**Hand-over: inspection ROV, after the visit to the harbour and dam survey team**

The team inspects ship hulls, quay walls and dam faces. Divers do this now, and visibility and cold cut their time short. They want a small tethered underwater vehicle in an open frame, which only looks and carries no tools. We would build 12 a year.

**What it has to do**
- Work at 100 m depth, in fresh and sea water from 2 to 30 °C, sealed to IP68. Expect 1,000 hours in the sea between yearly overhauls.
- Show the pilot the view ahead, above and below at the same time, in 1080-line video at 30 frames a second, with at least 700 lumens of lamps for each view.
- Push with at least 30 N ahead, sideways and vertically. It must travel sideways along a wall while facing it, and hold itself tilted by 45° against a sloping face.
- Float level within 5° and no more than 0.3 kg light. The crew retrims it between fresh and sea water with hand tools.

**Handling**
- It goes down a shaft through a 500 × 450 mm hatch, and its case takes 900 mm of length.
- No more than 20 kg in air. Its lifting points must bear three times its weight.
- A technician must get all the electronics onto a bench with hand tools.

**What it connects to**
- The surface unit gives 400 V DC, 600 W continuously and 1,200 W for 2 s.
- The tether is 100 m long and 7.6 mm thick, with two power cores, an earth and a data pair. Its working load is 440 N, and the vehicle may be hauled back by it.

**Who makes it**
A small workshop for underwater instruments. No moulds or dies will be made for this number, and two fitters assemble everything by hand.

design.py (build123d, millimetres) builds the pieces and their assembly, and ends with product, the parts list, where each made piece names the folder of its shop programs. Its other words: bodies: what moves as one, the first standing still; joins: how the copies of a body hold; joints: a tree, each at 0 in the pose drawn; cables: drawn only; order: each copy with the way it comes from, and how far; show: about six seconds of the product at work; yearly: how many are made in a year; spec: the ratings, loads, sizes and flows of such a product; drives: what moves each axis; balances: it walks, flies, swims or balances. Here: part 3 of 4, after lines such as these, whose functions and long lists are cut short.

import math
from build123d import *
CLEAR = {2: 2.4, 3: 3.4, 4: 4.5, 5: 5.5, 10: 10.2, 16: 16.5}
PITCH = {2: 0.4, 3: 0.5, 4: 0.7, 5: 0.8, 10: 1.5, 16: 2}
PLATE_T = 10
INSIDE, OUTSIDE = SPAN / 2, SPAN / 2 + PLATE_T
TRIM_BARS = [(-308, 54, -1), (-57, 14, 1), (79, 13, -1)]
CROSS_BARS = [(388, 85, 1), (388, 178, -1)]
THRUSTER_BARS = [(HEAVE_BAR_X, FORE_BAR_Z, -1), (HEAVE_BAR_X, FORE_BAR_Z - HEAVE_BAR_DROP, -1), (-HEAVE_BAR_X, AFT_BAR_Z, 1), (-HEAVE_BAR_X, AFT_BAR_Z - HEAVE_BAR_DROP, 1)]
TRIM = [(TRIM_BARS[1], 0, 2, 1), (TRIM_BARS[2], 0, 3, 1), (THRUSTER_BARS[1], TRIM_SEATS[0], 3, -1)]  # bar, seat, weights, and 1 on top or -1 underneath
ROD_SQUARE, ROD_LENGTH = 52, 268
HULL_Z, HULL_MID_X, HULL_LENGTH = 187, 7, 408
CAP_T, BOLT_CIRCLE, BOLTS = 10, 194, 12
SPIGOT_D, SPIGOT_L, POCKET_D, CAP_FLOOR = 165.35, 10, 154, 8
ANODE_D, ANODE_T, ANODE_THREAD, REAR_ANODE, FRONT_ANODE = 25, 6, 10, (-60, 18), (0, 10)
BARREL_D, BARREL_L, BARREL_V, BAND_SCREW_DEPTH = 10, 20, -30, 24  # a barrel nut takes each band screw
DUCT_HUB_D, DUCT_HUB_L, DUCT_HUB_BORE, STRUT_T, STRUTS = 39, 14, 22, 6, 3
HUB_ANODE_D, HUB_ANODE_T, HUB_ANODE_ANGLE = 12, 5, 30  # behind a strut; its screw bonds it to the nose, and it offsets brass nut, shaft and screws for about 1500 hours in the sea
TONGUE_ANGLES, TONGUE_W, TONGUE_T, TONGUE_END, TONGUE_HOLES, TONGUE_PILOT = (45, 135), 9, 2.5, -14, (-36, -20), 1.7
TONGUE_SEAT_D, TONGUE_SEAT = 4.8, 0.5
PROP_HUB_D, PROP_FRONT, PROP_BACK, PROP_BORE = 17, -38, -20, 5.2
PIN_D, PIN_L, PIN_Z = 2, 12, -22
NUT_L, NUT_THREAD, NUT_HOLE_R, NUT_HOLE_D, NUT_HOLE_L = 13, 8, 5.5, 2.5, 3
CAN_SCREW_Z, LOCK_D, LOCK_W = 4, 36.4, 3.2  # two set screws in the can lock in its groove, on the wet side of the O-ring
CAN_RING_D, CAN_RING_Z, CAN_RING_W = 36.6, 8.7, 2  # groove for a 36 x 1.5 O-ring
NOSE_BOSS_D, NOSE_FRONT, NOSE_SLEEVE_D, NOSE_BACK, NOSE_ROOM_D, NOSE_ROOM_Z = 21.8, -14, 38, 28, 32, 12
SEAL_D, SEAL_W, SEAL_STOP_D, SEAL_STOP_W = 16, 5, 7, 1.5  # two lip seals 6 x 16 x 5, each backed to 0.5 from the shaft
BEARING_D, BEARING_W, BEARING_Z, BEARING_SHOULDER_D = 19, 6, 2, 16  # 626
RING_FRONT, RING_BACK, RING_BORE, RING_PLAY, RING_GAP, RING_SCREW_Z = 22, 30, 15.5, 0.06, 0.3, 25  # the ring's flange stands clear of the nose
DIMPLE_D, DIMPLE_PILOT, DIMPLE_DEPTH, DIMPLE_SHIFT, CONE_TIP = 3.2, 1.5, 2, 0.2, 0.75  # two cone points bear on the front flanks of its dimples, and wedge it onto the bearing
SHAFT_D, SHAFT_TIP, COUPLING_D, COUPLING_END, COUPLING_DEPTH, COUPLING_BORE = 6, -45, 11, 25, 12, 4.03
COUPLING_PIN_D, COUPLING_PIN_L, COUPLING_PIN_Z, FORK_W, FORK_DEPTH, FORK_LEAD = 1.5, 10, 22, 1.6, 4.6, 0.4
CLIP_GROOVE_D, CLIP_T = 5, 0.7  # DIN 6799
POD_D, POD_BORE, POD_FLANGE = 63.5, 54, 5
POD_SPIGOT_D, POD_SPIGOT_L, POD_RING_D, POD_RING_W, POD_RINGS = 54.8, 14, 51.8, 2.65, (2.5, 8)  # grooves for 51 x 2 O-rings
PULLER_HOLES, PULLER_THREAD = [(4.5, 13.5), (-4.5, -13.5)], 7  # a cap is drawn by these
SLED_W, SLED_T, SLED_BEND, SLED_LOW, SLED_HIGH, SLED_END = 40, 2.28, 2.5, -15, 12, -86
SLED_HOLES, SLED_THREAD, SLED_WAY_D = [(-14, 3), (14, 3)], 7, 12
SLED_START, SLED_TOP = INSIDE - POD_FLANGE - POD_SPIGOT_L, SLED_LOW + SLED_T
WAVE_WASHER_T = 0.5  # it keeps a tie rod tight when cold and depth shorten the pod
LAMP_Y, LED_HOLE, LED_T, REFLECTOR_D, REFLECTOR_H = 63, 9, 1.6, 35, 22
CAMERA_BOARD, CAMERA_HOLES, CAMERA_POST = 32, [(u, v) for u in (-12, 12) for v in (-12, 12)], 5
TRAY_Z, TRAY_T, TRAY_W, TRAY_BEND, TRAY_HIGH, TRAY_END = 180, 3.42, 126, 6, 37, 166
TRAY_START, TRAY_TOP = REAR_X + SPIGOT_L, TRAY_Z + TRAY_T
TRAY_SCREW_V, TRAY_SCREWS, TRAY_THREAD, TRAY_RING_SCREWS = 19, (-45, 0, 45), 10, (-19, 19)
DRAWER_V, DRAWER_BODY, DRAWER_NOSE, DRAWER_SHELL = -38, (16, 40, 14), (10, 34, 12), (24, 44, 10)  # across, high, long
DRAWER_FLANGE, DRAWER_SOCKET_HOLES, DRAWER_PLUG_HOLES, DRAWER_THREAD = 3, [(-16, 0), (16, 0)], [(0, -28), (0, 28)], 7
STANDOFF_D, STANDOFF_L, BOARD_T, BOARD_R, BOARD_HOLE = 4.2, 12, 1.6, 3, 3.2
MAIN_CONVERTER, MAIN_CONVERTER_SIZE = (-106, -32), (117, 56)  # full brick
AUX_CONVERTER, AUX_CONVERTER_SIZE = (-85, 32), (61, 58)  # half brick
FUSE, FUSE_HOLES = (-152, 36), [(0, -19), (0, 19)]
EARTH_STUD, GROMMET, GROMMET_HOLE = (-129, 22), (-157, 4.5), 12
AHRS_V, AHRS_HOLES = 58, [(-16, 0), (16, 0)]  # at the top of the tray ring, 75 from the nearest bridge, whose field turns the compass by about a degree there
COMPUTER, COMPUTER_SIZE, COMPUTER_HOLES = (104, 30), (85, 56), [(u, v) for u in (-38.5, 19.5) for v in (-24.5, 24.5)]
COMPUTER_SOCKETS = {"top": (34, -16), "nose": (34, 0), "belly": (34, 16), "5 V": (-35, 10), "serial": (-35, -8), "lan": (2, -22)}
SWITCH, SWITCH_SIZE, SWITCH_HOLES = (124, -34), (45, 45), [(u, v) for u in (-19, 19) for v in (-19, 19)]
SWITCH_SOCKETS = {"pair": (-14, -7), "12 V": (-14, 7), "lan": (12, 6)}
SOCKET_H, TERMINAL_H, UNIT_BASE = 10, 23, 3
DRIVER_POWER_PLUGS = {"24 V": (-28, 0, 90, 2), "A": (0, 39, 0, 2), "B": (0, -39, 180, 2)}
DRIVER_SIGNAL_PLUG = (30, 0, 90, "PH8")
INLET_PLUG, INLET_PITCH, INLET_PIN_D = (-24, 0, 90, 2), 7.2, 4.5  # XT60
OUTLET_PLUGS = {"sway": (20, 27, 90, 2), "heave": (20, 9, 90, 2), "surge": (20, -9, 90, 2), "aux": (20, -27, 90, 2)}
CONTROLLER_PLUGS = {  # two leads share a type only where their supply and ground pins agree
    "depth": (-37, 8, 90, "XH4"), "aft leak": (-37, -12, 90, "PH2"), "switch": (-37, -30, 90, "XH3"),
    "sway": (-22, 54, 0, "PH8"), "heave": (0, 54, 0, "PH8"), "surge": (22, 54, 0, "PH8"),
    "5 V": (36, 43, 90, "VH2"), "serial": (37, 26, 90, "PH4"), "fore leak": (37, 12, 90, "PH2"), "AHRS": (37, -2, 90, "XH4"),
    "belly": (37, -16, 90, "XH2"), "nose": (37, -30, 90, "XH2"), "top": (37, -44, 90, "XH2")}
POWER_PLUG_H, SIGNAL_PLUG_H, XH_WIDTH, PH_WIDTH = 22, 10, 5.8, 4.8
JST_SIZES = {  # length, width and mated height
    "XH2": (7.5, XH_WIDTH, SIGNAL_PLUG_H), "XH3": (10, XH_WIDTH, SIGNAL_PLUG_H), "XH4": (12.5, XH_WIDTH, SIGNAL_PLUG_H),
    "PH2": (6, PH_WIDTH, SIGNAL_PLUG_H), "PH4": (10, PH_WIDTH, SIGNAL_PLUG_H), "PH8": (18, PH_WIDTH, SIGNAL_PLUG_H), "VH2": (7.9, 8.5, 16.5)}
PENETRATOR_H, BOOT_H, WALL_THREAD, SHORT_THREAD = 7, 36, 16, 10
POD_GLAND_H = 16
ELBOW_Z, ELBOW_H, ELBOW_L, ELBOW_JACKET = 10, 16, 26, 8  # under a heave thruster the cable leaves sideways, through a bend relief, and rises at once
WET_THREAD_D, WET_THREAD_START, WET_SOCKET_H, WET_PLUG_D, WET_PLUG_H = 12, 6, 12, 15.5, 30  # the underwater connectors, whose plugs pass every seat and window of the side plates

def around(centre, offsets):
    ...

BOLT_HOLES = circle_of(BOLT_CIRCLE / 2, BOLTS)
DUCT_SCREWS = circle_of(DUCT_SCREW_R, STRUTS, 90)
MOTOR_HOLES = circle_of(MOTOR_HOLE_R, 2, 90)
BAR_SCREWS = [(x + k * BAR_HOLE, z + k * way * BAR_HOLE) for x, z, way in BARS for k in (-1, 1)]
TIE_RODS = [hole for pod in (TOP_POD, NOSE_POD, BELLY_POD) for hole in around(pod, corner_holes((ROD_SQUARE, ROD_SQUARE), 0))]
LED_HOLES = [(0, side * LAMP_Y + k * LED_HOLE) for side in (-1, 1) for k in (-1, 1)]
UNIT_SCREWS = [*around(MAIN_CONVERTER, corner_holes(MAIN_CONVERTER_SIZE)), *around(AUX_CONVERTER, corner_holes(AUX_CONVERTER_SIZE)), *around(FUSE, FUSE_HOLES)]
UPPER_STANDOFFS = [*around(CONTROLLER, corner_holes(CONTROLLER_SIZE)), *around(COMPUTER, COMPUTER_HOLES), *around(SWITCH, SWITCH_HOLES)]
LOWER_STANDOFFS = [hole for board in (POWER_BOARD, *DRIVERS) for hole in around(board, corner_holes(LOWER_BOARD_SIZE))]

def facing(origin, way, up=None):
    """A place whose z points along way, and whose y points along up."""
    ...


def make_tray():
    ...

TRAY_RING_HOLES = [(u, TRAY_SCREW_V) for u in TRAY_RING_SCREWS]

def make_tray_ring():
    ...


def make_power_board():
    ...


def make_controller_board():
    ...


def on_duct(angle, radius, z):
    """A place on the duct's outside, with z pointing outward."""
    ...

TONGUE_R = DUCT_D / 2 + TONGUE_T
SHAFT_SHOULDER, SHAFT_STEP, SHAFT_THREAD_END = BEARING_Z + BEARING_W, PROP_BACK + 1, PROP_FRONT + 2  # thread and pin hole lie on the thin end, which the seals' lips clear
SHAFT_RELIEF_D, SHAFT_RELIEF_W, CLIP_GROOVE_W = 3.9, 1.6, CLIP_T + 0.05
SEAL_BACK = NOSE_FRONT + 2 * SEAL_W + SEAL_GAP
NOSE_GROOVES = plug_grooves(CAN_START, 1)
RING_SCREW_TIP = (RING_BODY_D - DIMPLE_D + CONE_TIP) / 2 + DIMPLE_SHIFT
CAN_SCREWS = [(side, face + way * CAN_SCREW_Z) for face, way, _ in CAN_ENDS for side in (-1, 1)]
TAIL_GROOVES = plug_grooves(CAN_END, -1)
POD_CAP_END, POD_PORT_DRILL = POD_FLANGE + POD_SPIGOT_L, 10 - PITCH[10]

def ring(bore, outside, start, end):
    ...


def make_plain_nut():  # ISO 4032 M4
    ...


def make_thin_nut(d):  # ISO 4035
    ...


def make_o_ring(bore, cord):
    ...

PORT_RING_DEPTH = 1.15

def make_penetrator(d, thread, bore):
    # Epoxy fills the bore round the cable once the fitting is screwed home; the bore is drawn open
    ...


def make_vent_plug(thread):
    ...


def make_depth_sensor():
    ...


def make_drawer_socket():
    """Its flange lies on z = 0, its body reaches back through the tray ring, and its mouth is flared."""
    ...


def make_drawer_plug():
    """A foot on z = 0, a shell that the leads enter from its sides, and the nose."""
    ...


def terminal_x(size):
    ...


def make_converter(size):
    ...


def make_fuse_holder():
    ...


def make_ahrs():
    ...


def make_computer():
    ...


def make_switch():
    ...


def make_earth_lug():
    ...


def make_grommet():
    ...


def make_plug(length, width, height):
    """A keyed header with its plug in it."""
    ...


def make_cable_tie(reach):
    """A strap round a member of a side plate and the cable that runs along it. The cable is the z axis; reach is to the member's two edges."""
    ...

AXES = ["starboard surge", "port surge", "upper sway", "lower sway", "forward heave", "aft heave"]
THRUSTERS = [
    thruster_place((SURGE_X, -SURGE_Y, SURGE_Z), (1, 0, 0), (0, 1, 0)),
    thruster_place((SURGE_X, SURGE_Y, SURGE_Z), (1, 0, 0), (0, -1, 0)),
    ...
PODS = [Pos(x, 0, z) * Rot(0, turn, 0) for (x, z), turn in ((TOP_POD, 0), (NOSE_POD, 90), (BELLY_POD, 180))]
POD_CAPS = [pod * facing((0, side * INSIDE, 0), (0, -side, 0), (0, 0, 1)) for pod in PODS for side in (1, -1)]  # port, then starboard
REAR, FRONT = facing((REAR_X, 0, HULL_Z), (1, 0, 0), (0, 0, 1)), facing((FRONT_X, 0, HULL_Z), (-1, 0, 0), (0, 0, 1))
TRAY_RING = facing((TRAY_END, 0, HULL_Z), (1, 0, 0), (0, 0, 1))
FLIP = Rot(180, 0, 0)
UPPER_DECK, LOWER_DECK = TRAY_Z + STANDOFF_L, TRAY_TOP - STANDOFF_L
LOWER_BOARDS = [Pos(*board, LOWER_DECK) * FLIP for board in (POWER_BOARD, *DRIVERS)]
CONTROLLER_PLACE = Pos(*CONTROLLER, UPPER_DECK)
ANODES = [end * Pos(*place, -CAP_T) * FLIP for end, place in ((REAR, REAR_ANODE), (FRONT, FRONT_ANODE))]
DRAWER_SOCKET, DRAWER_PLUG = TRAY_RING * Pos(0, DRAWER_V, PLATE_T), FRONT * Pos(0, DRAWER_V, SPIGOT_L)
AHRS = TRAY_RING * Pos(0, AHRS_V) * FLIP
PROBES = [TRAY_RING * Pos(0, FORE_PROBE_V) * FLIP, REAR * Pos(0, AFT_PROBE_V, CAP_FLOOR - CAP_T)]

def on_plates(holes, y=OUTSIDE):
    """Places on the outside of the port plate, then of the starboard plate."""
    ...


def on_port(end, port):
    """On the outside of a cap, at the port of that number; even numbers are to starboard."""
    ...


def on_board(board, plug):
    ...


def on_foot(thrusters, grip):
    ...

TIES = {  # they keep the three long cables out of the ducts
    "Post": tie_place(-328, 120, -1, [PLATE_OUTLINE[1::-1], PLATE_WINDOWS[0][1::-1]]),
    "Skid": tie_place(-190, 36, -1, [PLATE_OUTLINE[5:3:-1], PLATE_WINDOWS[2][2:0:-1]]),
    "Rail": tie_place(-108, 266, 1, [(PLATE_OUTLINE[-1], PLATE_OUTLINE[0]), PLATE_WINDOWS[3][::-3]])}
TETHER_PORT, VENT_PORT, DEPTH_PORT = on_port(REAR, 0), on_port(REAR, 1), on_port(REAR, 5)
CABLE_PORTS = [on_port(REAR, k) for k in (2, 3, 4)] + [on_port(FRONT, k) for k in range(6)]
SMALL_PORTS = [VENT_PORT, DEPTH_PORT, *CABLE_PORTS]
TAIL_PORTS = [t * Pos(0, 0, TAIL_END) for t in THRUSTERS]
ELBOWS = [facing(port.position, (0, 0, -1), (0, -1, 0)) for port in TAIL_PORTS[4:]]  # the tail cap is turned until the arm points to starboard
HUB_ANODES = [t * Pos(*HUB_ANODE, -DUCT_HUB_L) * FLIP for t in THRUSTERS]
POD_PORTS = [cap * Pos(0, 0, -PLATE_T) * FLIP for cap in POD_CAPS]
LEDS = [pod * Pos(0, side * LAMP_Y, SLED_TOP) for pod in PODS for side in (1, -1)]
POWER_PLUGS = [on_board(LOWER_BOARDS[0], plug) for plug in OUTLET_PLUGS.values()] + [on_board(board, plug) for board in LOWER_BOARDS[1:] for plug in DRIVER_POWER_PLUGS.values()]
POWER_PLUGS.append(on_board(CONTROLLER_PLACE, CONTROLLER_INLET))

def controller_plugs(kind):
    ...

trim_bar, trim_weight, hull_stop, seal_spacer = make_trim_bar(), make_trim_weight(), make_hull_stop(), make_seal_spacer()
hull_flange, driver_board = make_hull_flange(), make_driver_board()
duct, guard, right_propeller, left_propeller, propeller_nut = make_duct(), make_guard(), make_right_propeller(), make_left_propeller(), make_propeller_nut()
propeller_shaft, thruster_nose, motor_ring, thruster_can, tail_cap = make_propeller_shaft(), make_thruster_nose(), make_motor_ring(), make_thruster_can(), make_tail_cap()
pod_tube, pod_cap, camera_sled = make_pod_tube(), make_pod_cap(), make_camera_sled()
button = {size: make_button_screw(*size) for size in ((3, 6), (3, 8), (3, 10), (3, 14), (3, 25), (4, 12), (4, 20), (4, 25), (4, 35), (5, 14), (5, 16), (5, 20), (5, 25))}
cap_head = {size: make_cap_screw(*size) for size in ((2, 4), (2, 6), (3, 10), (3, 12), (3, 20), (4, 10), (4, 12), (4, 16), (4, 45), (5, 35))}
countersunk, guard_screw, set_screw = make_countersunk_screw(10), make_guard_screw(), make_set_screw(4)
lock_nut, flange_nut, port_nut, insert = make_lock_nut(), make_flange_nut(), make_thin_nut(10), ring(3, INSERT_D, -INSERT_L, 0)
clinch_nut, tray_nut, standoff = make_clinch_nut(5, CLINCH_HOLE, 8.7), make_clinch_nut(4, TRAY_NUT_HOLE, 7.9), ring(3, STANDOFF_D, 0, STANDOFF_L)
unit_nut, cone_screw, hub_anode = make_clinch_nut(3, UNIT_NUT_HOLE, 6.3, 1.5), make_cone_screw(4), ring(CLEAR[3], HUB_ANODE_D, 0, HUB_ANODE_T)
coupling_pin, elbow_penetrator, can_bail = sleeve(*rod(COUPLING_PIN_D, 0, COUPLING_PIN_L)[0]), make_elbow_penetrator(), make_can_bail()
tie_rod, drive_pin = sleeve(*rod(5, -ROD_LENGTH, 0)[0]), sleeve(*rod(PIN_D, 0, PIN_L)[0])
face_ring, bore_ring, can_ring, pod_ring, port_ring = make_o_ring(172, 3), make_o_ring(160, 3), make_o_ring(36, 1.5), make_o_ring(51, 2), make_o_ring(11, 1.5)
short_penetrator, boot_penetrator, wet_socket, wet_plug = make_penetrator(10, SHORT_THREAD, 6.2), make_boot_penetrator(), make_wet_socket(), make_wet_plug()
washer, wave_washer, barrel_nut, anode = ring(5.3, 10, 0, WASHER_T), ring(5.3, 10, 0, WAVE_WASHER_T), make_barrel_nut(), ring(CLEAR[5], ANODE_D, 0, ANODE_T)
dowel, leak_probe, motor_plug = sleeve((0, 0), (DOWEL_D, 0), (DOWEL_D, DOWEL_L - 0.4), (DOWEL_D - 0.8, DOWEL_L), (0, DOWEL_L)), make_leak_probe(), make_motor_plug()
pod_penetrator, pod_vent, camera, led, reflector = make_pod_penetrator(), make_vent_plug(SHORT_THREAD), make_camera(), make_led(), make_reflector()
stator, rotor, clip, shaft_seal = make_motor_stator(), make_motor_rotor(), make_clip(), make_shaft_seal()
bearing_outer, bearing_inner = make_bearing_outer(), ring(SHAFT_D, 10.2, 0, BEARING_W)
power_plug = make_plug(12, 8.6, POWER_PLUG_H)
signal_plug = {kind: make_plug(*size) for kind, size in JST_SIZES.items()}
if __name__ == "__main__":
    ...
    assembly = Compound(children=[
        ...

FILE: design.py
        *[place * anode for place in ANODES],  # Anode
        *[place * Pos(0, 0, ANODE_T) * button[5, 14] for place in ANODES],  # Anode screw
        DRAWER_PLUG * make_drawer_plug(),  # Drawer plug-1
        DRAWER_SOCKET * make_drawer_socket(),  # Drawer socket-1
        *[place * Pos(u, v, DRAWER_FLANGE) * button[3, 8] for place, holes in ((DRAWER_PLUG, DRAWER_PLUG_HOLES), (DRAWER_SOCKET, DRAWER_SOCKET_HOLES)) for u, v in holes],  # Drawer screw
        TETHER_PORT * make_penetrator(16, WALL_THREAD, 8.2),  # Tether penetrator-1
        TETHER_PORT * Pos(0, 0, PORT_RING_DEPTH / 2) * make_o_ring(17, 1.5),  # Tether O-ring-1
        TETHER_PORT * Pos(0, 0, -CAP_FLOOR) * FLIP * make_thin_nut(16),  # Tether nut-1
        VENT_PORT * make_vent_plug(WALL_THREAD),  # Hull vent-1
        DEPTH_PORT * make_depth_sensor(),  # Depth sensor-1
        *[port * wet_socket for port in CABLE_PORTS],  # Wet socket
        *[port * wet_plug for port in CABLE_PORTS],  # Wet plug
        *[port * Pos(0, 0, -CAP_FLOOR) * FLIP * port_nut for port in SMALL_PORTS],  # Port nut
        *[port * Pos(0, 0, PORT_RING_DEPTH / 2) * port_ring for port in SMALL_PORTS + TAIL_PORTS + POD_PORTS],  # Port O-ring

        Pos(0, 0, TRAY_Z) * make_tray(),  # Tray-1
        *[facing((TRAY_START + TRAY_T, y, HULL_Z + TRAY_SCREW_V), (1, 0, 0)) * cap_head[4, 12] for y in TRAY_SCREWS],  # Tray screw
        TRAY_RING * make_tray_ring(),  # Tray ring-1
        *[TRAY_RING * Pos(u, v, -TRAY_T) * FLIP * tray_nut for u, v in TRAY_RING_HOLES],  # Tray nut
        *[TRAY_RING * Pos(u, v, PLATE_T) * cap_head[4, 16] for u, v in TRAY_RING_HOLES],  # Tray ring screw
        TRAY_RING * Pos(0, TRAY_SCREW_V, PLATE_T) * ring(CLEAR[3], 26, 0, 8),  # Desiccant-1
        TRAY_RING * Pos(0, TRAY_SCREW_V, PLATE_T + 8) * button[3, 14],  # Desiccant screw-1
        *[place * leak_probe for place in PROBES],  # Leak probe
        PROBES[0] * Pos(0, 0, 2) * button[3, 8],  # Probe screw-1
        *[Pos(x, y, TRAY_Z) * standoff for x, y in UPPER_STANDOFFS],  # Standoff
        *[Pos(x, y, TRAY_TOP) * FLIP * standoff for x, y in LOWER_STANDOFFS],  # Standoff
        *[Pos(x, y, UPPER_DECK + BOARD_T) * button[3, 6] for x, y in UPPER_STANDOFFS],  # Board screw
        *[Pos(x, y, LOWER_DECK - BOARD_T) * FLIP * button[3, 6] for x, y in LOWER_STANDOFFS],  # Board screw
        Pos(*MAIN_CONVERTER, TRAY_TOP) * make_converter(MAIN_CONVERTER_SIZE),  # Main converter-1
        Pos(*AUX_CONVERTER, TRAY_TOP) * make_converter(AUX_CONVERTER_SIZE),  # Aux converter-1
        Pos(*FUSE, TRAY_TOP) * make_fuse_holder(),  # Fuse holder-1
        AHRS * make_ahrs(),  # AHRS-1
        *[AHRS * Pos(u, v, UNIT_BASE) * button[3, 10] for u, v in AHRS_HOLES],  # AHRS screw
        *[Pos(x, y, TRAY_TOP + UNIT_BASE) * cap_head[3, 10] for x, y in UNIT_SCREWS],  # Unit screw
        *[Pos(x, y, TRAY_Z) * FLIP * unit_nut for x, y in UNIT_SCREWS],  # Unit nut
        Pos(*GROMMET, TRAY_Z) * make_grommet(),  # Grommet-1
        Pos(*EARTH_STUD, TRAY_TOP) * make_earth_lug(),  # Earth lug-1
        Pos(*EARTH_STUD, TRAY_TOP + 1) * ring(4.3, 8, 0, 0.5),  # Earth washer-1
        Pos(*EARTH_STUD, TRAY_TOP + 1.5) * cap_head[4, 10],  # Earth screw-1
        Pos(*EARTH_STUD, TRAY_Z) * FLIP * make_plain_nut(),  # Earth nut-1
        Pos(*COMPUTER, UPPER_DECK) * make_computer(),  # Computer-1
        Pos(*SWITCH, UPPER_DECK) * make_switch(),  # Ethernet hub-1
        CONTROLLER_PLACE * make_controller_board(),  # Controller board-1
        LOWER_BOARDS[0] * make_power_board(),  # Power board-1
        *[place * driver_board for place in LOWER_BOARDS[1:]],  # Driver board
        on_board(LOWER_BOARDS[0], INLET_PLUG) * make_plug(15.6, 8.2, POWER_PLUG_H),  # Inlet plug-1
        *[place * power_plug for place in POWER_PLUGS],  # Power plug
        *[place * signal_plug["VH2"] for place in controller_plugs("VH2")],  # Computer plug
        *[place * signal_plug["PH2"] for place in controller_plugs("PH2")],  # Probe plug
        *[place * signal_plug["PH4"] for place in controller_plugs("PH4")],  # Serial plug
        *[place * signal_plug["XH2"] for place in controller_plugs("XH2")],  # Two pole plug
        *[place * signal_plug["XH3"] for place in controller_plugs("XH3")],  # Three pole plug
        *[place * signal_plug["XH4"] for place in controller_plugs("XH4")],  # Four pole plug
        *[place * signal_plug["PH8"] for place in controller_plugs("PH8") + [on_board(board, DRIVER_SIGNAL_PLUG) for board in LOWER_BOARDS[1:]]],  # Eight pole plug

        *[t * duct for t in THRUSTERS],  # Duct
        *[place * insert for place in on_foot(THRUSTERS, 0)],  # Foot insert
        *[t * Pos(u, v, -DUCT_HUB_L) * FLIP * cap_head[3, 20] for t in THRUSTERS for u, v in DUCT_SCREWS],  # Duct screw
        *[place * hub_anode for place in HUB_ANODES],  # Thruster anode
        *[place * Pos(0, 0, HUB_ANODE_T) * button[3, 25] for place in HUB_ANODES],  # Thruster anode screw
        *[t * guard for t in THRUSTERS],  # Guard
        *[t * on_duct(angle, TONGUE_R - TONGUE_SEAT, z) * guard_screw for t in THRUSTERS for angle in TONGUE_ANGLES for z in TONGUE_HOLES],  # Guard screw
        *[t * right_propeller for t in THRUSTERS[0::2]],  # Right propeller
        *[t * left_propeller for t in THRUSTERS[1::2]],  # Left propeller
        *[t * propeller_nut for t in THRUSTERS],  # Propeller nut
        *[t * facing((-PIN_L / 2, 0, PIN_Z), (1, 0, 0)) * drive_pin for t in THRUSTERS],  # Drive pin
        *[t * propeller_shaft for t in THRUSTERS],  # Propeller shaft
        *[t * facing((-COUPLING_PIN_L / 2, 0, COUPLING_PIN_Z), (1, 0, 0)) * coupling_pin for t in THRUSTERS],  # Coupling pin
        *[t * Pos(0, 0, BEARING_Z - CLIP_T) * clip for t in THRUSTERS],  # Shaft clip

        *[t * Pos(0, 0, BEARING_Z) * bearing_inner for t in THRUSTERS],  # Bearing inner ring
        *[t * Pos(0, 0, BEARING_Z) * bearing_outer for t in THRUSTERS],  # Bearing outer ring
        *[t * Pos(0, 0, z) * shaft_seal for t in THRUSTERS for z in (SEAL_BACK - SEAL_W, NOSE_FRONT)],  # Shaft seal
        *[t * Pos(0, 0, NOSE_FRONT + SEAL_W) * seal_spacer for t in THRUSTERS],  # Seal spacer
        *[t * thruster_nose for t in THRUSTERS],  # Thruster nose
        *[t * motor_ring for t in THRUSTERS],  # Motor ring
        *[t * facing((side * RING_SCREW_TIP, 0, RING_SCREW_Z), (side, 0, 0)) * cone_screw for t in THRUSTERS for side in (-1, 1)],  # Ring set screw
        *[t * Pos(0, 0, RING_BACK) * stator for t in THRUSTERS],  # Motor stator
        *[t * Pos(0, 0, RING_BACK) * rotor for t in THRUSTERS],  # Motor rotor
        *[t * Pos(u, v, RING_FRONT) * FLIP * cap_head[3, 12] for t in THRUSTERS for u, v in MOTOR_HOLES],  # Motor screw
        *[t * Pos(0, 0, RING_BACK) * motor_plug for t in THRUSTERS],  # Motor plug
        *[t * thruster_can for t in THRUSTERS],  # Thruster can
        *[t * tail_cap for t in THRUSTERS],  # Tail cap
        *[t * facing((side * (LOCK_D / 2 + 4), 0, z), (side, 0, 0)) * set_screw for t in THRUSTERS for side, z in CAN_SCREWS],  # Can screw
        *[t * Pos(0, 0, grooves[0][2] + CAN_RING_W / 2) * can_ring for t in THRUSTERS for grooves in (NOSE_GROOVES, TAIL_GROOVES)],  # Can O-ring
        *[port * boot_penetrator for port in TAIL_PORTS[:2]],  # Boot penetrator
        *[port * short_penetrator for port in TAIL_PORTS[2:4]],  # Short penetrator
        *[place * elbow_penetrator for place in ELBOWS],  # Elbow penetrator
        *[t * can_bail for t in THRUSTERS],  # Can bail
        *[port * pod_penetrator for port in POD_PORTS[0::2]],  # Pod penetrator

        *[cap * Pos(0, 0, POD_FLANGE) * pod_tube for cap in POD_CAPS[0::2]],  # Pod tube
        *[cap * pod_cap for cap in POD_CAPS],  # Pod cap
        *[cap * Pos(0, 0, POD_FLANGE + z + POD_RING_W / 2) * pod_ring for cap in POD_CAPS for z in POD_RINGS],  # Pod O-ring
        *[port * pod_vent for port in POD_PORTS[1::2]],  # Pod vent
        *[POD_CAPS[3] * Pos(u, v, -PLATE_T) * FLIP * button[3, 6] for u, v in PULLER_HOLES],  # Puller screw
        *[pod * camera_sled for pod in PODS],  # Camera sled
        *[cap * Pos(u, v, POD_CAP_END + SLED_T) * button[3, 8] for cap in POD_CAPS[0::2] for u, v in SLED_HOLES],  # Sled screw
        *[pod * Pos(0, 0, SLED_TOP) * camera for pod in PODS],  # Camera
        *[pod * Pos(u, v, SLED_LOW) * FLIP * cap_head[2, 6] for pod in PODS for u, v in CAMERA_HOLES],  # Camera screw
        *[place * led for place in LEDS],  # LED lamp
        *[pod * Pos(u, v, SLED_TOP + LED_T) * cap_head[2, 4] for pod in PODS for u, v in LED_HOLES],  # LED screw
        *[place * Pos(0, 0, LED_T) * reflector for place in LEDS],  # Reflector
        *[facing((x, -ROD_LENGTH / 2, z), (0, -1, 0)) * tie_rod for x, z in TIE_RODS],  # Tie rod
        *[place * wave_washer for place in on_plates(TIE_RODS)[:len(TIE_RODS)]],  # Wave washer
        *[place * Pos(0, 0, WAVE_WASHER_T * (place.position.Y > 0)) * flange_nut for place in on_plates(TIE_RODS)],  # Tie rod nut
        TIES["Post"][0] * make_cable_tie(TIES["Post"][1]),  # Post cable tie-1
        TIES["Skid"][0] * make_cable_tie(TIES["Skid"][1]),  # Skid cable tie-1
        TIES["Rail"][0] * make_cable_tie(TIES["Rail"][1]),  # Rail cable tie-1
    ])


def names(piece, first, last=None):
    return [f"{piece}-{k}" for k in range(first, (last or first) + 1)]


def nth(piece, n, count=1):
    """The copies of a piece that belong to the nth thruster, pod or end, which has count of them."""
    return names(piece, n * count + 1, (n + 1) * count)


def thread(male, d, start, end, pitch=None):
    return {"male": male, "d": d, "pitch": pitch or PITCH[d], "from": list(start), "to": list(end)}


def axial(male, d, start, end, pitch=None):
    return thread(male, d, (0, 0, start), (0, 0, end), pitch)


def made(name, material, finish, **more):
    return {name: {"folder": name.lower().replace(" ", "_"), "material": material, "finish": finish, **more}}


def stainless(bought, **more):
    return {"bought": bought, "material": "stainless steel 316", "finish": "stainless steel", **more}


def nitrile(bought):
    return {"bought": bought, "material": "rubber NBR", "finish": "black rubber"}


def fitting(bought, finish, grams, *threads):
    """Anodised aluminium like the cap that it sits in, so that the two make no cell."""
    return device(f"{bought}, anodised", finish, grams, material=BAR_ALLOY, threads=list(threads))


def hull_fitting(bought, d, grams, *more):
    return fitting(bought, BLACK_ANODISED, grams, axial(True, d, 0, -WALL_THREAD), *more)


def gland(kind, grams):
    return fitting(f"potted cable gland M10, 10 long, {kind}, for 6 mm cable, 30 bar", CLEAR_ANODISED, grams, axial(True, 10, 0, -SHORT_THREAD))


def device(bought, finish, grams, **more):
    return {"bought": bought, "finish": finish, "grams": grams, **more}


PP, ACETAL, BAR_ALLOY, SHEET_ALLOY = "PP", "acetal (POM)", "aluminium 6061-T6", "aluminium 5052-H32"
HEAT_ALLOY = "aluminium 1050-H14"  # the tray leads the converters' heat to the rear cap, and radiates to the hull
BLACK, BLACK_ANODISED, RED_ANODISED, GREY_ANODISED = "#1c1b19 plastic", "#1b1b1c anodised aluminium", "#7c2016 anodised aluminium", "#34362e anodised aluminium"
CLEAR_ANODISED = "#c8cacb anodised aluminium"
MOTOR = "brushed DC motor 36 x 65, 19 V 4.25 A, 4400 rpm, with cross-drilled shaft"
JST_PIECES = {"VH2": "Computer plug", "PH2": "Probe plug", "PH4": "Serial plug", "XH2": "Two pole plug", "XH3": "Three pole plug", "XH4": "Four pole plug", "PH8": "Eight pole plug"}
PIECES = {
    **made("Side plate", PP, BLACK), **made("Saddle", PP, BLACK), **made("Hull stop", PP, BLACK), **made("Heave mount", PP, BLACK), **made("Foot spacer", PP, BLACK), **made("Tray ring", PP, BLACK),
    **made("Cross bar", ACETAL, BLACK), **made("Thruster bar", ACETAL, BLACK), **made("Tether bar", ACETAL, BLACK),
    **made("Tether anchor", BAR_ALLOY, BLACK_ANODISED), **made("Tether clamp", SHEET_ALLOY, BLACK_ANODISED),
    **made("Trim bar", ACETAL, BLACK), **made("Trim weight", "stainless steel 316", "stainless steel"),
    **made("Hull band", SHEET_ALLOY, BLACK_ANODISED), **made("Band liner", "rubber EPDM", "black rubber"),
    **made("Upper bridge", SHEET_ALLOY, BLACK_ANODISED), **made("Lower bridge", SHEET_ALLOY, BLACK_ANODISED), **made("Surge bracket", SHEET_ALLOY, BLACK_ANODISED),
    **made("Hull tube", BAR_ALLOY, RED_ANODISED), **made("Hull flange", BAR_ALLOY, RED_ANODISED), **made("Rear cap", BAR_ALLOY, RED_ANODISED), **made("Front cap", BAR_ALLOY, RED_ANODISED),
    **made("Tray", HEAT_ALLOY, BLACK_ANODISED),
    **made("Controller board", "FR4", "green plastic"), **made("Power board", "FR4", "green plastic"), **made("Driver board", "FR4", "green plastic"),
    **made("Duct", "ASA", BLACK), **made("Guard", "resin", BLACK), **made("Right propeller", "resin", BLACK), **made("Left propeller", "resin", BLACK),
    **made("Propeller nut", "brass C360", "brass", threads=[axial(False, 5, PROP_FRONT, PROP_FRONT - NUT_THREAD)]),
    **made("Propeller shaft", "stainless steel 316", "stainless steel", threads=[axial(True, 5, SHAFT_TIP, SHAFT_THREAD_END - SHAFT_RELIEF_W)]),
    **made("Thruster nose", BAR_ALLOY, BLACK_ANODISED), **made("Tail cap", BAR_ALLOY, BLACK_ANODISED), **made("Thruster can", BAR_ALLOY, GREY_ANODISED),
    **made("Motor ring", BAR_ALLOY, "aluminium"), **made("Seal spacer", BAR_ALLOY, BLACK_ANODISED), **made("Can bail", "stainless steel 316", "stainless steel", flexible=True),
    **made("Pod tube", "acrylic", "clear"), **made("Pod cap", BAR_ALLOY, BLACK_ANODISED), **made("Camera sled", SHEET_ALLOY, BLACK_ANODISED),
    **{name: stainless(size) for name, size in {
        "Bar screw": "ISO7380 M4x20", "Clamp screw": "ISO7380 M4x35", "Anchor screw": "ISO7380 M4x12", "Mount screw": "ISO7380 M4x25", "Saddle screw": "ISO7380 M5x25", "Band screw": "ISO7380 M5x25",
        "Band washer": "ISO7089 M5", "Stop screw": "ISO4762 M4x45", "Trim screw": "ISO7380 M4x25", "Cap dowel": "ISO2338 4x20", "Anode screw": "ISO7380 M5x14",
        "Drawer screw": "ISO7380 M3x8", "AHRS screw": "ISO7380 M3x10", "Can screw": "ISO4026 M3x4", "Wave washer": "DIN137 M5",
        "Bridge screw": "ISO7380 M5x20", "Upper bracket screw": "ISO7380 M5x16", "Lower bracket screw": "ISO7380 M5x25", "Clinch nut": "CLINCH M5",
        "Surge foot screw": "ISO10642 M3x10", "Sway foot screw": "ISO7380 M3x10", "Forward foot screw": "ISO7380 M3x14", "Aft foot screw": "ISO7380 M3x25",
        "Flange bolt": "ISO4762 M5x35", "Flange nut": "ISO7040 M5", "Tether nut": "ISO4035 M16", "Port nut": "ISO4035 M10",
        "Tray screw": "ISO4762 M4x12", "Tray ring screw": "ISO4762 M4x16", "Tray nut": "CLINCH M4", "Desiccant screw": "ISO7380 M3x14", "Probe screw": "ISO7380 M3x8",
        "Standoff": "STANDOFF M3x12", "Board screw": "ISO7380 M3x6", "Unit screw": "ISO4762 M3x10", "Unit nut": "CLINCH M3", "Earth screw": "ISO4762 M4x10", "Earth nut": "ISO4032 M4",
        "Duct screw": "ISO4762 M3x20", "Guard screw": "TAPPING 2.2x6.5", "Drive pin": "ISO2338 2x12", "Coupling pin": "ISO2338 1.5x10", "Thruster anode screw": "ISO7380 M3x25",
        "Shaft clip": "DIN6799 5", "Motor screw": "ISO4762 M3x12", "Sled screw": "ISO7380 M3x8", "Camera screw": "ISO4762 M2x6", "LED screw": "ISO4762 M2x4",
        "Tie rod": f"ROD M5x{ROD_LENGTH}"}.items()},
    "Tie rod nut": stainless("DIN 6926 M5 flange lock nut", threads=[axial(False, 5, 0, 7)]),
    "Ring set screw": stainless("ISO 4027 M3 x 4 cone-point set screw", threads=[axial(True, 3, 4, (3 - CONE_TIP) / 2)]),
    "Puller screw": {"bought": "ISO7380 M3x6", "material": BAR_ALLOY, "finish": CLEAR_ANODISED},
    "Barrel nut": stainless("barrel nut M5, 10 x 20", threads=[thread(False, 5, (0, BARREL_D / 2, 0), (0, -BARREL_D / 2, 0))]),
    "Anode": {"bought": "zinc disc anode 25 x 6", "material": "zinc", "finish": "zinc steel"},
    "Thruster anode": {"bought": "zinc disc anode 12 x 5", "material": "zinc", "finish": "zinc steel"},
    "Tether termination": device("strain termination with bend relief for 7.6 mm tether, polyurethane moulded on the potted aramid braid, 1500 N", "black plastic", 8, material="TPU"),
    "Foot insert": {"bought": "INSERT M3x5.7"}, "Bearing inner ring": {"bought": "BEARING 626"}, "Bearing outer ring": {"bought": "BEARING 626"},
    "Face O-ring": nitrile("ORING 172x3"), "Bore O-ring": nitrile("ORING 160x3"), "Can O-ring": nitrile("ORING 36x1.5"), "Pod O-ring": nitrile("ORING 51x2"),
    "Port O-ring": nitrile("ORING 11x1.5"), "Tether O-ring": nitrile("ORING 17x1.5"), "Shaft seal": nitrile("high-pressure rotary lip seal 6 x 16 x 5 with PTFE back-up, 25 bar"),
    "Tether penetrator": hull_fitting("potted cable gland M16 for 8 mm cable, 30 bar", 16, 15),
    "Wet socket": hull_fitting("underwater bulkhead connector M10, 12 A power or six signal poles, 30 bar mated or open", 10, 10, axial(True, WET_THREAD_D, WET_SOCKET_H, WET_THREAD_START, 1)),
    "Wet plug": device("underwater cable plug with locking sleeve M12 x 1, moulded on its cable, 30 bar", "black plastic", 7, threads=[axial(False, WET_THREAD_D, WET_THREAD_START, WET_SOCKET_H, 1)]),
    "Short penetrator": gland("straight", 5), "Pod penetrator": gland("with domed sleeve", 7),
    "Boot penetrator": gland("with bend relief", 7), "Elbow penetrator": gland("right-angled, with bend relief", 9),
    "Hull vent": hull_fitting("vacuum test plug M10, 16 long", 10, 6),
    "Pod vent": fitting("vacuum test plug M10, 10 long", BLACK_ANODISED, 4, axial(True, 10, 0, -SHORT_THREAD)),
    "Depth sensor": hull_fitting("piezoresistive pressure sensor 30 bar, M10, I2C 3.3 V", 10, 10),
    "Motor stator": device(MOTOR, "zinc steel", 195, threads=[thread(False, 3, (u, v, 0), (u, v, 5.5)) for u, v in MOTOR_HOLES]),
    "Motor rotor": device(MOTOR, "copper", 105),
    "Motor plug": device("keyed two-pole receptacle housing for motor tabs, 15 A", "white plastic", 2, material="PA6"),
    "Drawer plug": device("blind-mate drawer connector, plug half, 6 power poles 15 A and 18 signal poles", "black plastic", 22),
    "Drawer socket": device("blind-mate drawer connector, socket half with floating insert, 6 power poles 15 A and 18 signal poles", "black plastic", 20),
    "Main converter": device("isolated DC-DC converter 400 V to 24 V, 1200 W, covered screw terminals", "dark grey plastic", 290),
    "Aux converter": device("DC-DC converter 24 V to 12 V, 60 W, screw terminals", "dark grey plastic", 95),
    "Fuse holder": device("finger-safe fuse holder with fuse 4 A 500 V DC", "light grey plastic", 25, material="PA6"),
    "AHRS": device("attitude and heading sensor, 3.3 V serial", "#d9701e plastic", 20),
    "Computer": device("single-board computer 85 x 56 for M3 screws, 5 V 8 W, with three USB sockets and Ethernet", "#1d6b38 plastic", 65),
    "Ethernet hub": device("Ethernet module with a two-wire tether port, 12 V 3 W", "#20408a plastic", 25),
    "Camera": device("USB board camera 1920 x 1080, 30 frames a second, 5 V 1 W", "black plastic", 22, threads=[thread(False, 2, (u, v, 0), (u, v, CAMERA_POST)) for u, v in CAMERA_HOLES]),
    "LED lamp": device("white LED 400 lm 3 W on an aluminium star", "white plastic", 3),
    "Reflector": device("reflector 35 mm with adhesive foot", "chrome", 3),
    "Leak probe": device("water leak probe with sponge tip", "#20408a plastic", 2),
    "Desiccant": device("silica gel canister 26 x 8", "white plastic", 5),
    **{f"{name} cable tie": device("cable tie 3.6 x 140, weatherproof", "black plastic", 0.6, material="PA6", flexible=True) for name in TIES},
    "Grommet": nitrile("cable grommet for a 12 mm hole"),
    "Earth washer": stainless("DIN 6798 A toothed lock washer M4"),
    "Earth lug": device("ring terminal M4", "brass", 1),
    "Inlet plug": device("XT60 connector pair, 30 A, 60 A peak", "yellow plastic", 8),
    "Power plug": device("high-current pluggable terminal block, 2 poles 5.08 mm, 20 A", "green plastic", 5),
    "Computer plug": device("JST VH connector, 2 poles, 10 A", "white plastic", 1.5),
    **{name: device(f"JST {kind[:2]} connector, {kind[2]} poles, 2 A", "white plastic", min(int(kind[2]) / 4, 1)) for kind, name in JST_PIECES.items() if kind != "VH2"}}

PROPELLERS = [f"{('Right', 'Left')[n % 2]} propeller-{n // 2 + 1}" for n in range(6)]
TURNING = ("Motor rotor", "Propeller shaft", "Coupling pin", "Bearing inner ring", "Shaft clip", "Drive pin", "Propeller nut")
SHAFT_RPM, SHAFT_TORQUE, SHAFT_PEAK = 4400, 0.14, 0.25
THRUST, TETHER_PULL, LIFT = 20, 440, 540  # newtons: one thruster, the tether's working load, three times the weight in air


def point(place, x=0, y=0, z=0):
    return [round(v, 2) for v in (place * Pos(x, y, z)).position]


def way(place, x=0, y=0, z=1):
    return [round(v, 4) + 0 for v in (place * Pos(x, y, z)).position - place.position]


def put(copies, coming=None, travel=30, **more):
    step = {"put": [copies] if isinstance(copies, str) else list(copies), **more}
    return {**step, "from": list(coming), "travel": travel} if coming else step


def stretch(*rings):
    return [put(name, in_place="opened") for name in rings]  # O-rings are closed, and are stretched over their spigots


UP, DOWN, AHEAD, ASTERN, PORT, STARBOARD = (0, 0, 1), (0, 0, -1), (1, 0, 0), (-1, 0, 0), (0, 1, 0), (0, -1, 0)


def thruster_steps(n):
    t, one = THRUSTERS[n], lambda piece: nth(piece, n)
    tail, front, side, other_side, foot = way(t), way(t, z=-1), way(t, 1, 0, 0), way(t, -1, 0, 0), way(t, 0, -1, 0)
    (inner_seal, outer_seal), can_screws = nth("Shaft seal", n, 2), nth("Can screw", n, 4)
    across = lambda pair: [put(name, coming, 10) for name, coming in zip(pair, (other_side, side))]
    penetrator = f"{('Boot', 'Short', 'Elbow')[n // 2]} penetrator-{n % 2 + 1}"
    tongues = [put(nth("Guard screw", 2 * n + k, 2), way(t * on_duct(angle, 0, 0)), 10) for k, angle in enumerate(TONGUE_ANGLES)]
    return [
        {"group": f"{AXES[n]} nose", "steps": [put(one("Thruster nose")), *stretch(f"Can O-ring-{2 * n + 1}")]},
        {"group": f"{AXES[n]} tail", "steps": [put(one("Tail cap")), *stretch(f"Can O-ring-{2 * n + 2}"), put(f"Port O-ring-{len(SMALL_PORTS) + n + 1}", tail, 10), put(penetrator, tail, 15)]},
        {"group": f"{AXES[n]} duct", "steps": [put(one("Duct")), put(nth("Foot insert", n, 4), foot, 10)]},
        {"group": f"{AXES[n]} spindle", "steps": [put(one("Propeller shaft")), put(one("Bearing inner ring") + one("Bearing outer ring"), front, 60), put(one("Shaft clip"), other_side, 12)]},
        {"group": f"{AXES[n]} motor", "steps": [put(one("Motor stator") + one("Motor rotor")), put(one("Coupling pin"), side, 12), put(one("Motor ring"), front, 25), put(nth("Motor screw", n, 2), front, 20)]},
        {"group": AXES[n], "steps": [
            put(f"@{AXES[n]} nose"), put(f"@{AXES[n]} spindle", tail, 80), put(f"@{AXES[n]} motor", tail, 25), *across(nth("Ring set screw", n, 2)),
            put(inner_seal, front, 45), put(one("Seal spacer"), front, 45), put(outer_seal, front, 45),
            put(one("Thruster can"), tail, 100), *across(can_screws[:2]), put(one("Motor plug"), tail, 20), put(f"@{AXES[n]} tail", tail, 20), *across(can_screws[2:]),
            put(one("Can bail"), way(t, 0, 1, 0), 30),
            put(f"@{AXES[n]} duct", front, 50), put(nth("Duct screw", n, 3), front, 40), put(one("Thruster anode"), front, 40), put(one("Thruster anode screw"), front, 40),
            put(one("Drive pin"), side, 14), put(PROPELLERS[n], front, 30), put(one("Propeller nut"), front, 12), put(one("Guard"), front, 35), *tongues]}]


def pod_steps(n):
    view, back = way(PODS[n]), way(PODS[n], z=-1)
    rings, port_ring = nth("Pod O-ring", n, 4), len(SMALL_PORTS) + len(TAIL_PORTS) + 2 * n + 1
    pullers = [put(names("Puller screw", 1, 2), STARBOARD, 10)] if n == 1 else []
    return [
        {"group": f"pod {n + 1} lid", "steps": [put(f"Pod cap-{2 * n + 2}"), *stretch(*rings[2:]), put(f"Port O-ring-{port_ring + 1}", STARBOARD, 10), put(nth("Pod vent", n), STARBOARD, 15), *pullers]},
        {"group": f"pod {n + 1}", "steps": [
            put(f"Pod cap-{2 * n + 1}"), *stretch(*rings[:2]), put(f"Port O-ring-{port_ring}", PORT, 10), put(nth("Pod penetrator", n), PORT, 15),
            put(nth("Camera sled", n), STARBOARD, 10), put(nth("Sled screw", n, 2), STARBOARD, 12),
            put(nth("LED lamp", n, 2), view), put(nth("LED screw", n, 4), view), put(nth("Reflector", n, 2), view), put(nth("Camera", n), view), put(nth("Camera screw", n, 4), back, 10),
            put(nth("Pod tube", n), STARBOARD, 200), put(f"@pod {n + 1} lid", STARBOARD, 20)]}]


PLUGS_ON = {
    "Power board-1": ["Inlet plug-1", *names("Power plug", 1, 4)],
    **{f"Driver board-{n + 1}": [*names("Power plug", 3 * n + 5, 3 * n + 7), f"Eight pole plug-{n + 4}"] for n in range(3)},
    "Controller board-1": names("Power plug", len(POWER_PLUGS)) + [copy for kind, name in JST_PIECES.items() for copy in names(name, 1, len(controller_plugs(kind)))]}
BOARD_STEPS = [{"group": board, "steps": [put(board), put(plugs, UP if board.startswith("Controller") else DOWN, 10)]} for board, plugs in PLUGS_ON.items()]
UPPER_COUNT, STANDOFF_COUNT = len(UPPER_STANDOFFS), len(UPPER_STANDOFFS + LOWER_STANDOFFS)
UNIT_NUTS = names("Unit nut", 1, len(UNIT_SCREWS))


def flange_nuts(n, end):
    """Each nut comes in from the side, then onto its bolt."""
    return [put(nut, path=[way(end, z=18), way(end, u / 4, v / 4, 0)]) for nut, (u, v) in zip(nth("Flange nut", n, BOLTS), BOLT_HOLES)]


HULL_STEPS = [
    *BOARD_STEPS,
    {"group": "tray", "steps": [put("Tray-1"), put(names("Standoff", 1, UPPER_COUNT), DOWN, 15), put(names("Standoff", UPPER_COUNT + 1, STANDOFF_COUNT), UP, 15),
                                put(names("Tray nut", 1, 2), ASTERN, 10), put(UNIT_NUTS, DOWN, 10), put("Grommet-1", UP, 10)]},
    {"group": "tray ring", "steps": [
        put("Tray ring-1"), put(["Leak probe-1", "AHRS-1"], ASTERN), put(["Probe screw-1", *names("AHRS screw", 1, 2)], ASTERN),
        put(["Desiccant-1", "Drawer socket-1"], AHEAD), put(["Desiccant screw-1", *names("Drawer screw", 3, 4)], AHEAD)]},
    {"group": "rear end", "steps": [
        put("Rear cap-1"), put(["Cap dowel-1", "Leak probe-2"], AHEAD), put("Anode-1", ASTERN), put("Anode screw-1", ASTERN),
        *stretch("Bore O-ring-1"), put(["Tether O-ring-1", *names("Port O-ring", 1, 5)], ASTERN),
        put(["Tether penetrator-1", "Hull vent-1", "Depth sensor-1", *names("Wet socket", 1, 3)], ASTERN), put(["Tether nut-1", *names("Port nut", 1, 5)], AHEAD),
        put("@tray", AHEAD), put(names("Tray screw", 1, 3), AHEAD, 15),
        put(["Main converter-1", "Aux converter-1", "Fuse holder-1", "Earth lug-1"], UP, 40), put("Earth washer-1", UP), put([*names("Unit screw", 1, len(UNIT_SCREWS)), "Earth screw-1"], UP), put("Earth nut-1", DOWN),
        put("@Controller board-1", UP), put(["Computer-1", "Ethernet hub-1"], UP), put(names("Board screw", 1, UPPER_COUNT), UP),
        *[put(f"@{board}", DOWN) for board in list(PLUGS_ON)[:4]], put(names("Board screw", UPPER_COUNT + 1, STANDOFF_COUNT), DOWN),
        put("@tray ring", AHEAD), put(names("Tray ring screw", 1, 2), AHEAD)]},
    {"group": "front end", "steps": [
        put("Front cap-1"), put("Cap dowel-2", ASTERN), put("Anode-2", AHEAD), put("Anode screw-2", AHEAD),
        *stretch("Bore O-ring-2"), put(names("Port O-ring", 6, 11), AHEAD), put(names("Wet socket", 4, 9), AHEAD), put(names("Port nut", 6, 11), ASTERN),
        put("Drawer plug-1", ASTERN), put(names("Drawer screw", 1, 2), ASTERN)]},
    {"group": "hull", "steps": [
        put("Hull tube-1"), put("Hull flange-1", ASTERN), put("Hull flange-2", AHEAD),
        put("Face O-ring-1", ASTERN), put("@rear end", ASTERN, 400), put(nth("Flange bolt", 0, BOLTS), ASTERN, 45), *flange_nuts(0, REAR),
        put("Face O-ring-2", AHEAD), put("@front end", AHEAD), put(nth("Flange bolt", 1, BOLTS), AHEAD, 45), *flange_nuts(1, FRONT)]}]


def trim_steps(bar):
    """Each stack on that bar, weight by weight, and its two screws."""
    steps, before = [], 0
    for n, (on, _, count, side) in enumerate(TRIM):
        if on == bar:
            steps += [*[put(weight, (0, 0, side)) for weight in names("Trim weight", before + 1, before + count)], put(nth("Trim screw", n, 2), (0, 0, side))]
        before += count
    return steps


MOUNT_STEPS = [
    *[{"group": f"surge unit {n + 1}", "steps": [put(f"@{AXES[n]}"), put(nth("Surge bracket", n), inboard), put(nth("Surge foot screw", n, 4), inboard)]} for n, inboard in enumerate((PORT, STARBOARD))],
    *[{"group": f"sway unit {n + 1}", "steps": [
        put(strip), put(nth("Clinch nut", 2 * n, 2), STARBOARD, 10), put(nth("Clinch nut", 2 * n + 1, 2), PORT, 10), put(f"@{AXES[n + 2]}", outward), put(nth("Sway foot screw", n, 4), inward)]}
      for n, (strip, outward, inward) in enumerate((("Upper bridge-1", UP, DOWN), ("Lower bridge-1", DOWN, UP)))],
    {"group": "heave unit 1", "steps": [
        put("Heave mount-1"), put(nth("Thruster bar", 0, 2), ASTERN), put(nth("Mount screw", 0, 4), AHEAD), *trim_steps(THRUSTER_BARS[1]),
        put("@forward heave", AHEAD), put(names("Forward foot screw", 1, 4), ASTERN)]},
    {"group": "heave unit 2", "steps": [
        put("Heave mount-2"), put(nth("Thruster bar", 1, 2), ASTERN), put(nth("Mount screw", 1, 4), AHEAD), put("Foot spacer-1", ASTERN), put("@aft heave", ASTERN), put(names("Aft foot screw", 1, 4), AHEAD)]},
    {"group": "cradled hull", "steps": [
        put(names("Saddle", 1, 2)), *[step for n, (outer, inner) in enumerate(((ASTERN, AHEAD), (AHEAD, ASTERN))) for step in (put(nth("Hull stop", n), outer), put(nth("Stop screw", n, 2), inner, 50))],
        put(names("Barrel nut", 1, 4), AHEAD), put("@hull", UP, 120), put(names("Band liner", 1, 2), UP, 110), put(names("Hull band", 1, 2), UP, 125),
        put(names("Band washer", 1, 4), UP), put(names("Band screw", 1, 4), UP)]},
    *[{"group": f"trim bar {n + 1}", "steps": [put(nth("Trim bar", n)), *trim_steps(bar)]} for n, bar in enumerate(TRIM_BARS)],
    {"group": "tether anchor", "steps": [
        put("Tether bar-1"), put("Tether anchor-1", DOWN), put("Tether termination-1", DOWN), put("Tether clamp-1", DOWN), put(["Anchor screw-1", *names("Clamp screw", 1, 2)], DOWN, 40)]}]


def plate_screws(n):
    return nth("Bar screw", n, len(BAR_SCREWS)) + nth("Saddle screw", n, 4) + nth("Bridge screw", n, 2)


ORDER = [
    *[step for n in range(6) for step in thruster_steps(n)], *[step for n in range(3) for step in pod_steps(n)], *HULL_STEPS, *MOUNT_STEPS,
    put("Side plate-1"), put("@cradled hull", STARBOARD), put(nth("Saddle screw", 0, 4), PORT), *[put(f"@heave unit {n}", STARBOARD, 260) for n in (1, 2)],
    put(names("Cross bar", 1, len(CROSS_BARS)), STARBOARD, 240), *[put(f"@trim bar {n + 1}", STARBOARD, 240) for n in range(len(TRIM_BARS))],
    put("@tether anchor", STARBOARD, 240), put(nth("Bar screw", 0, len(BAR_SCREWS)), PORT),
    put("@sway unit 1", UP, 60), put(nth("Bridge screw", 0, 2), PORT), put("@sway unit 2", DOWN, 120),
    put("@surge unit 2", PORT), put(nth("Lower bracket screw", 0, 2) + nth("Upper bracket screw", 0, 2), PORT),
    *[put(f"@pod {n}", STARBOARD, 280) for n in (1, 2, 3)],
    put("Side plate-2", STARBOARD), put(plate_screws(1), STARBOARD),
    put(names("Tie rod", 1, len(TIE_RODS)), STARBOARD, 280), put(names("Wave washer", 1, len(TIE_RODS)), PORT), put(nth("Tie rod nut", 0, len(TIE_RODS)), PORT), put(nth("Tie rod nut", 1, len(TIE_RODS)), STARBOARD),
    put("@surge unit 1", STARBOARD), put(nth("Lower bracket screw", 1, 2) + nth("Upper bracket screw", 1, 2), STARBOARD),
    # Each cable is threaded through its seat or window, plug foremost; the plugs come down from above, inside the side plates
    *[put(f"Wet plug-{n}", path=[way(port, z=10), [0, math.copysign(62, port.position.Y) - port.position.Y, 0], way(port, z=30), [0, 0, 220]]) for n, port in enumerate(CABLE_PORTS, 1)],
    *[put(f"{name} cable tie-1", in_place="tied") for name in TIES]]

# Screws that go into metal in the thrusters, their feet and the tether anchor are bought with a locking patch, which also seals the wet threads; those in polypropylene and acetal lock by the thread's grip.
# The anodes' screws go in bare, for contact.
# Bearing, seal spacer and drive pin need no join: each is a push fit that is shut in on all sides.
JOINS = [
    *[["Hull tube-1", flange, "weld"] for flange in names("Hull flange", 1, 2)],  # a TIG fillet all round, whose bead isn't drawn
    *[[f"Hull band-{n}", f"Band liner-{n}", "clamp"] for n in (1, 2)],  # as its ears are drawn down onto the saddle, the band squeezes the liner
    *[[f"Cap dowel-{n}", cap, "press"] for n, cap in ((1, "Rear cap-1"), (2, "Front cap-1"))],
    ["Leak probe-2", "Rear cap-1", "glue"],  # by its adhesive pad, under the tether's gland
    *[[nut, strip, "press"] for n, strip in enumerate(("Upper bridge-1", "Lower bridge-1")) for nut in nth("Clinch nut", n, 4)],  # self-clinching: the sheet flows into a knurled undercut
    *[[post, "Tray-1", "press"] for post in names("Standoff", 1, STANDOFF_COUNT) + names("Tray nut", 1, 2) + UNIT_NUTS],  # self-clinching; the standoffs' flush hexagon heads aren't drawn
    *[[plug, board, "solder"] for board, plugs in PLUGS_ON.items() for plug in plugs],  # header and plug are one piece here; only the header is soldered, and the plug pulls off
    *[[bush, f"Duct-{n + 1}", "press"] for n in range(6) for bush in nth("Foot insert", n, 4)],  # knurled, and melted in with a hot tip
    *[[seal, f"Thruster nose-{n + 1}", "press"] for n in range(6) for seal in nth("Shaft seal", n, 2)],
    *[[f"Coupling pin-{n}", f"Motor rotor-{n}", "press"] for n in range(1, 7)],
    *[[f"Can bail-{n}", f"Thruster nose-{n}", "snap"] for n in range(1, 7)],
    *[[f"Motor plug-{n}", f"Motor stator-{n}", "press"] for n in range(1, 7)],  # its sprung receptacles grip the motor's tabs
    *[[f"Propeller nut-{n}", f"Propeller shaft-{n}", "glue"] for n in range(1, 7)],  # thread-locking compound, which a pin driver undoes
    *[[f"Reflector-{n}", f"LED lamp-{n}", "glue"] for n in range(1, 7)],
    *[[f"{name} cable tie-1", f"Side plate-{1 if place.position.Y > 0 else 2}", "tie"] for name, (place, _) in TIES.items()]]


def cable(d, finish, *corners, bend=None):
    """A cable from corner to corner. Each corner is an arc of the radius bend, or as wide as its two legs allow."""
    spots = [Vector(*corner) for corner in corners]
    legs = [b - a for a, b in zip(spots, spots[1:])]
    ways = [leg.normalized() for leg in legs]
    tangents = [0, *[math.tan(math.radians(a.get_angle(b)) / 2) for a, b in zip(ways, ways[1:])], 0]
    room = [leg.length / max(a + b, 0.001) for leg, a, b in zip(legs, tangents, tangents[1:])]
    through = [(spots[0], ways[0])]
    for k, (before, after) in enumerate(zip(ways, ways[1:]), 1):
        if tangents[k] < 0.001:  # the mouth of a gland or clamp, which keeps the cable straight so far
            through.append((spots[k], before))
            continue
        radius = min(bend or 3.3 * d, room[k - 1], room[k])
        middle = spots[k] + (after - before).normalized() * radius * (math.hypot(1, tangents[k]) - 1)
        through += [(spots[k] - before * radius * tangents[k], before), (middle, (before + after).normalized()), (spots[k] + after * radius * tangents[k], after)]
    through.append((spots[-1], ways[-1]))
    kept = [a for a, b in zip(through, through[1:]) if (b[0] - a[0]).length > 0.5] + through[-1:]
    return {"d": d, "finish": finish, "through": [["frame", [round(v, 2) for v in at], [round(v, 4) for v in heading]] for at, heading in kept]}


def rise(top, z):
    """From a socket's mouth straight up or down to the height z."""
    return [top, (top[0], top[1], z)]


def drop(top, z):
    return rise(top, z)[::-1]


def to_plug(end, port, reach):
    """A cable's last corner, and the back of its underwater plug."""
    return [point(on_port(end, port), z=z) for z in (reach, WET_PLUG_H)]


def from_socket(end, port, reach):
    """The inner end of an underwater socket, and its lead's first corner."""
    return [point(on_port(end, port), z=-WALL_THREAD - z) for z in (0, reach)]


def from_drawer(y, v, reach=9):
    """A lead's place on the back of the drawer socket, and its first corner."""
    return [point(DRAWER_SOCKET, y, v, -DRAWER_BODY[2] - z) for z in (0, reach)]


def to_drawer(side, v, reach=13):
    """A lead's last corner, and its place on the starboard (-1) or port (1) side of the drawer plug."""
    return [point(DRAWER_PLUG, -side * (DRAWER_SHELL[0] / 2 + u), v, 7) for u in (reach, 0)]


def tail(n, reach):
    return [point(TAIL_PORTS[n], z=z) for z in (-SHORT_THREAD, BOOT_H if n < 2 else PENETRATOR_H, reach)]


def elbow_tail(n, reach):
    return [point(ELBOWS[n], 0, y, ELBOW_Z) for y in (ELBOW_JACKET, ELBOW_L, reach)]


def pod_tail(n, reach):
    return [point(POD_PORTS[2 * n], z=z) for z in (-SHORT_THREAD, POD_GLAND_H, reach)]


def from_tether(dy, dz, reach):
    """A core that leaves the tether's jacket, inside the hull, beside the others."""
    return [Vector(*point(TETHER_PORT, z=-z)) + Vector(0, dy, dz) for z in (JACKET_END, WALL_THREAD + reach)]

def control(name):
    plug = CONTROLLER_PLUGS[name]
    return point(on_board(CONTROLLER_PLACE, plug), z=JST_SIZES[plug[3]][2])


def driver(n, name):
    return point(on_board(LOWER_BOARDS[n + 1], DRIVER_POWER_PLUGS[name]), z=POWER_PLUG_H)


def driver_signal(n):
    return point(on_board(LOWER_BOARDS[n + 1], DRIVER_SIGNAL_PLUG), z=SIGNAL_PLUG_H)


def outlet(name):
    return point(on_board(LOWER_BOARDS[0], OUTLET_PLUGS[name]), z=POWER_PLUG_H)


def inlet(side):
    return point(on_board(LOWER_BOARDS[0], INLET_PLUG), side * INLET_PITCH / 2, z=POWER_PLUG_H)


def terminal(centre, dx=0, dy=0):
    return (centre[0] + dx, centre[1] + dy, TRAY_TOP + TERMINAL_H)


def socket(centre, sockets, name):
    return (*around(centre, [sockets[name]])[0], UPPER_DECK + SOCKET_H)


def computer(name):
    return socket(COMPUTER, COMPUTER_SOCKETS, name)


def hub(name):
    return socket(SWITCH, SWITCH_SOCKETS, name)


def tied(name, before, after):
    return within(TIES[name][0], (0, 0, -before), (0, 0, after))


def within(place, *corners):
    return [point(place, *corner) for corner in corners]


JACKET, RED, DARK, BLUE, GREY, EARTH = "black rubber", "red plastic", "black plastic", "blue plastic", "grey plastic", "green plastic"
MAIN_END, AUX_END = terminal_x(MAIN_CONVERTER_SIZE), terminal_x(AUX_CONVERTER_SIZE)
POD_MOUTH_Y, LED_PAD = OUTSIDE - SHORT_THREAD, SLED_TOP + LED_T
LEAD_D = 3.3  # the cores between an underwater socket, the drawer connector and a driver board
JACKET_END = WALL_THREAD + 5  # a jacket is stripped clear of its gland
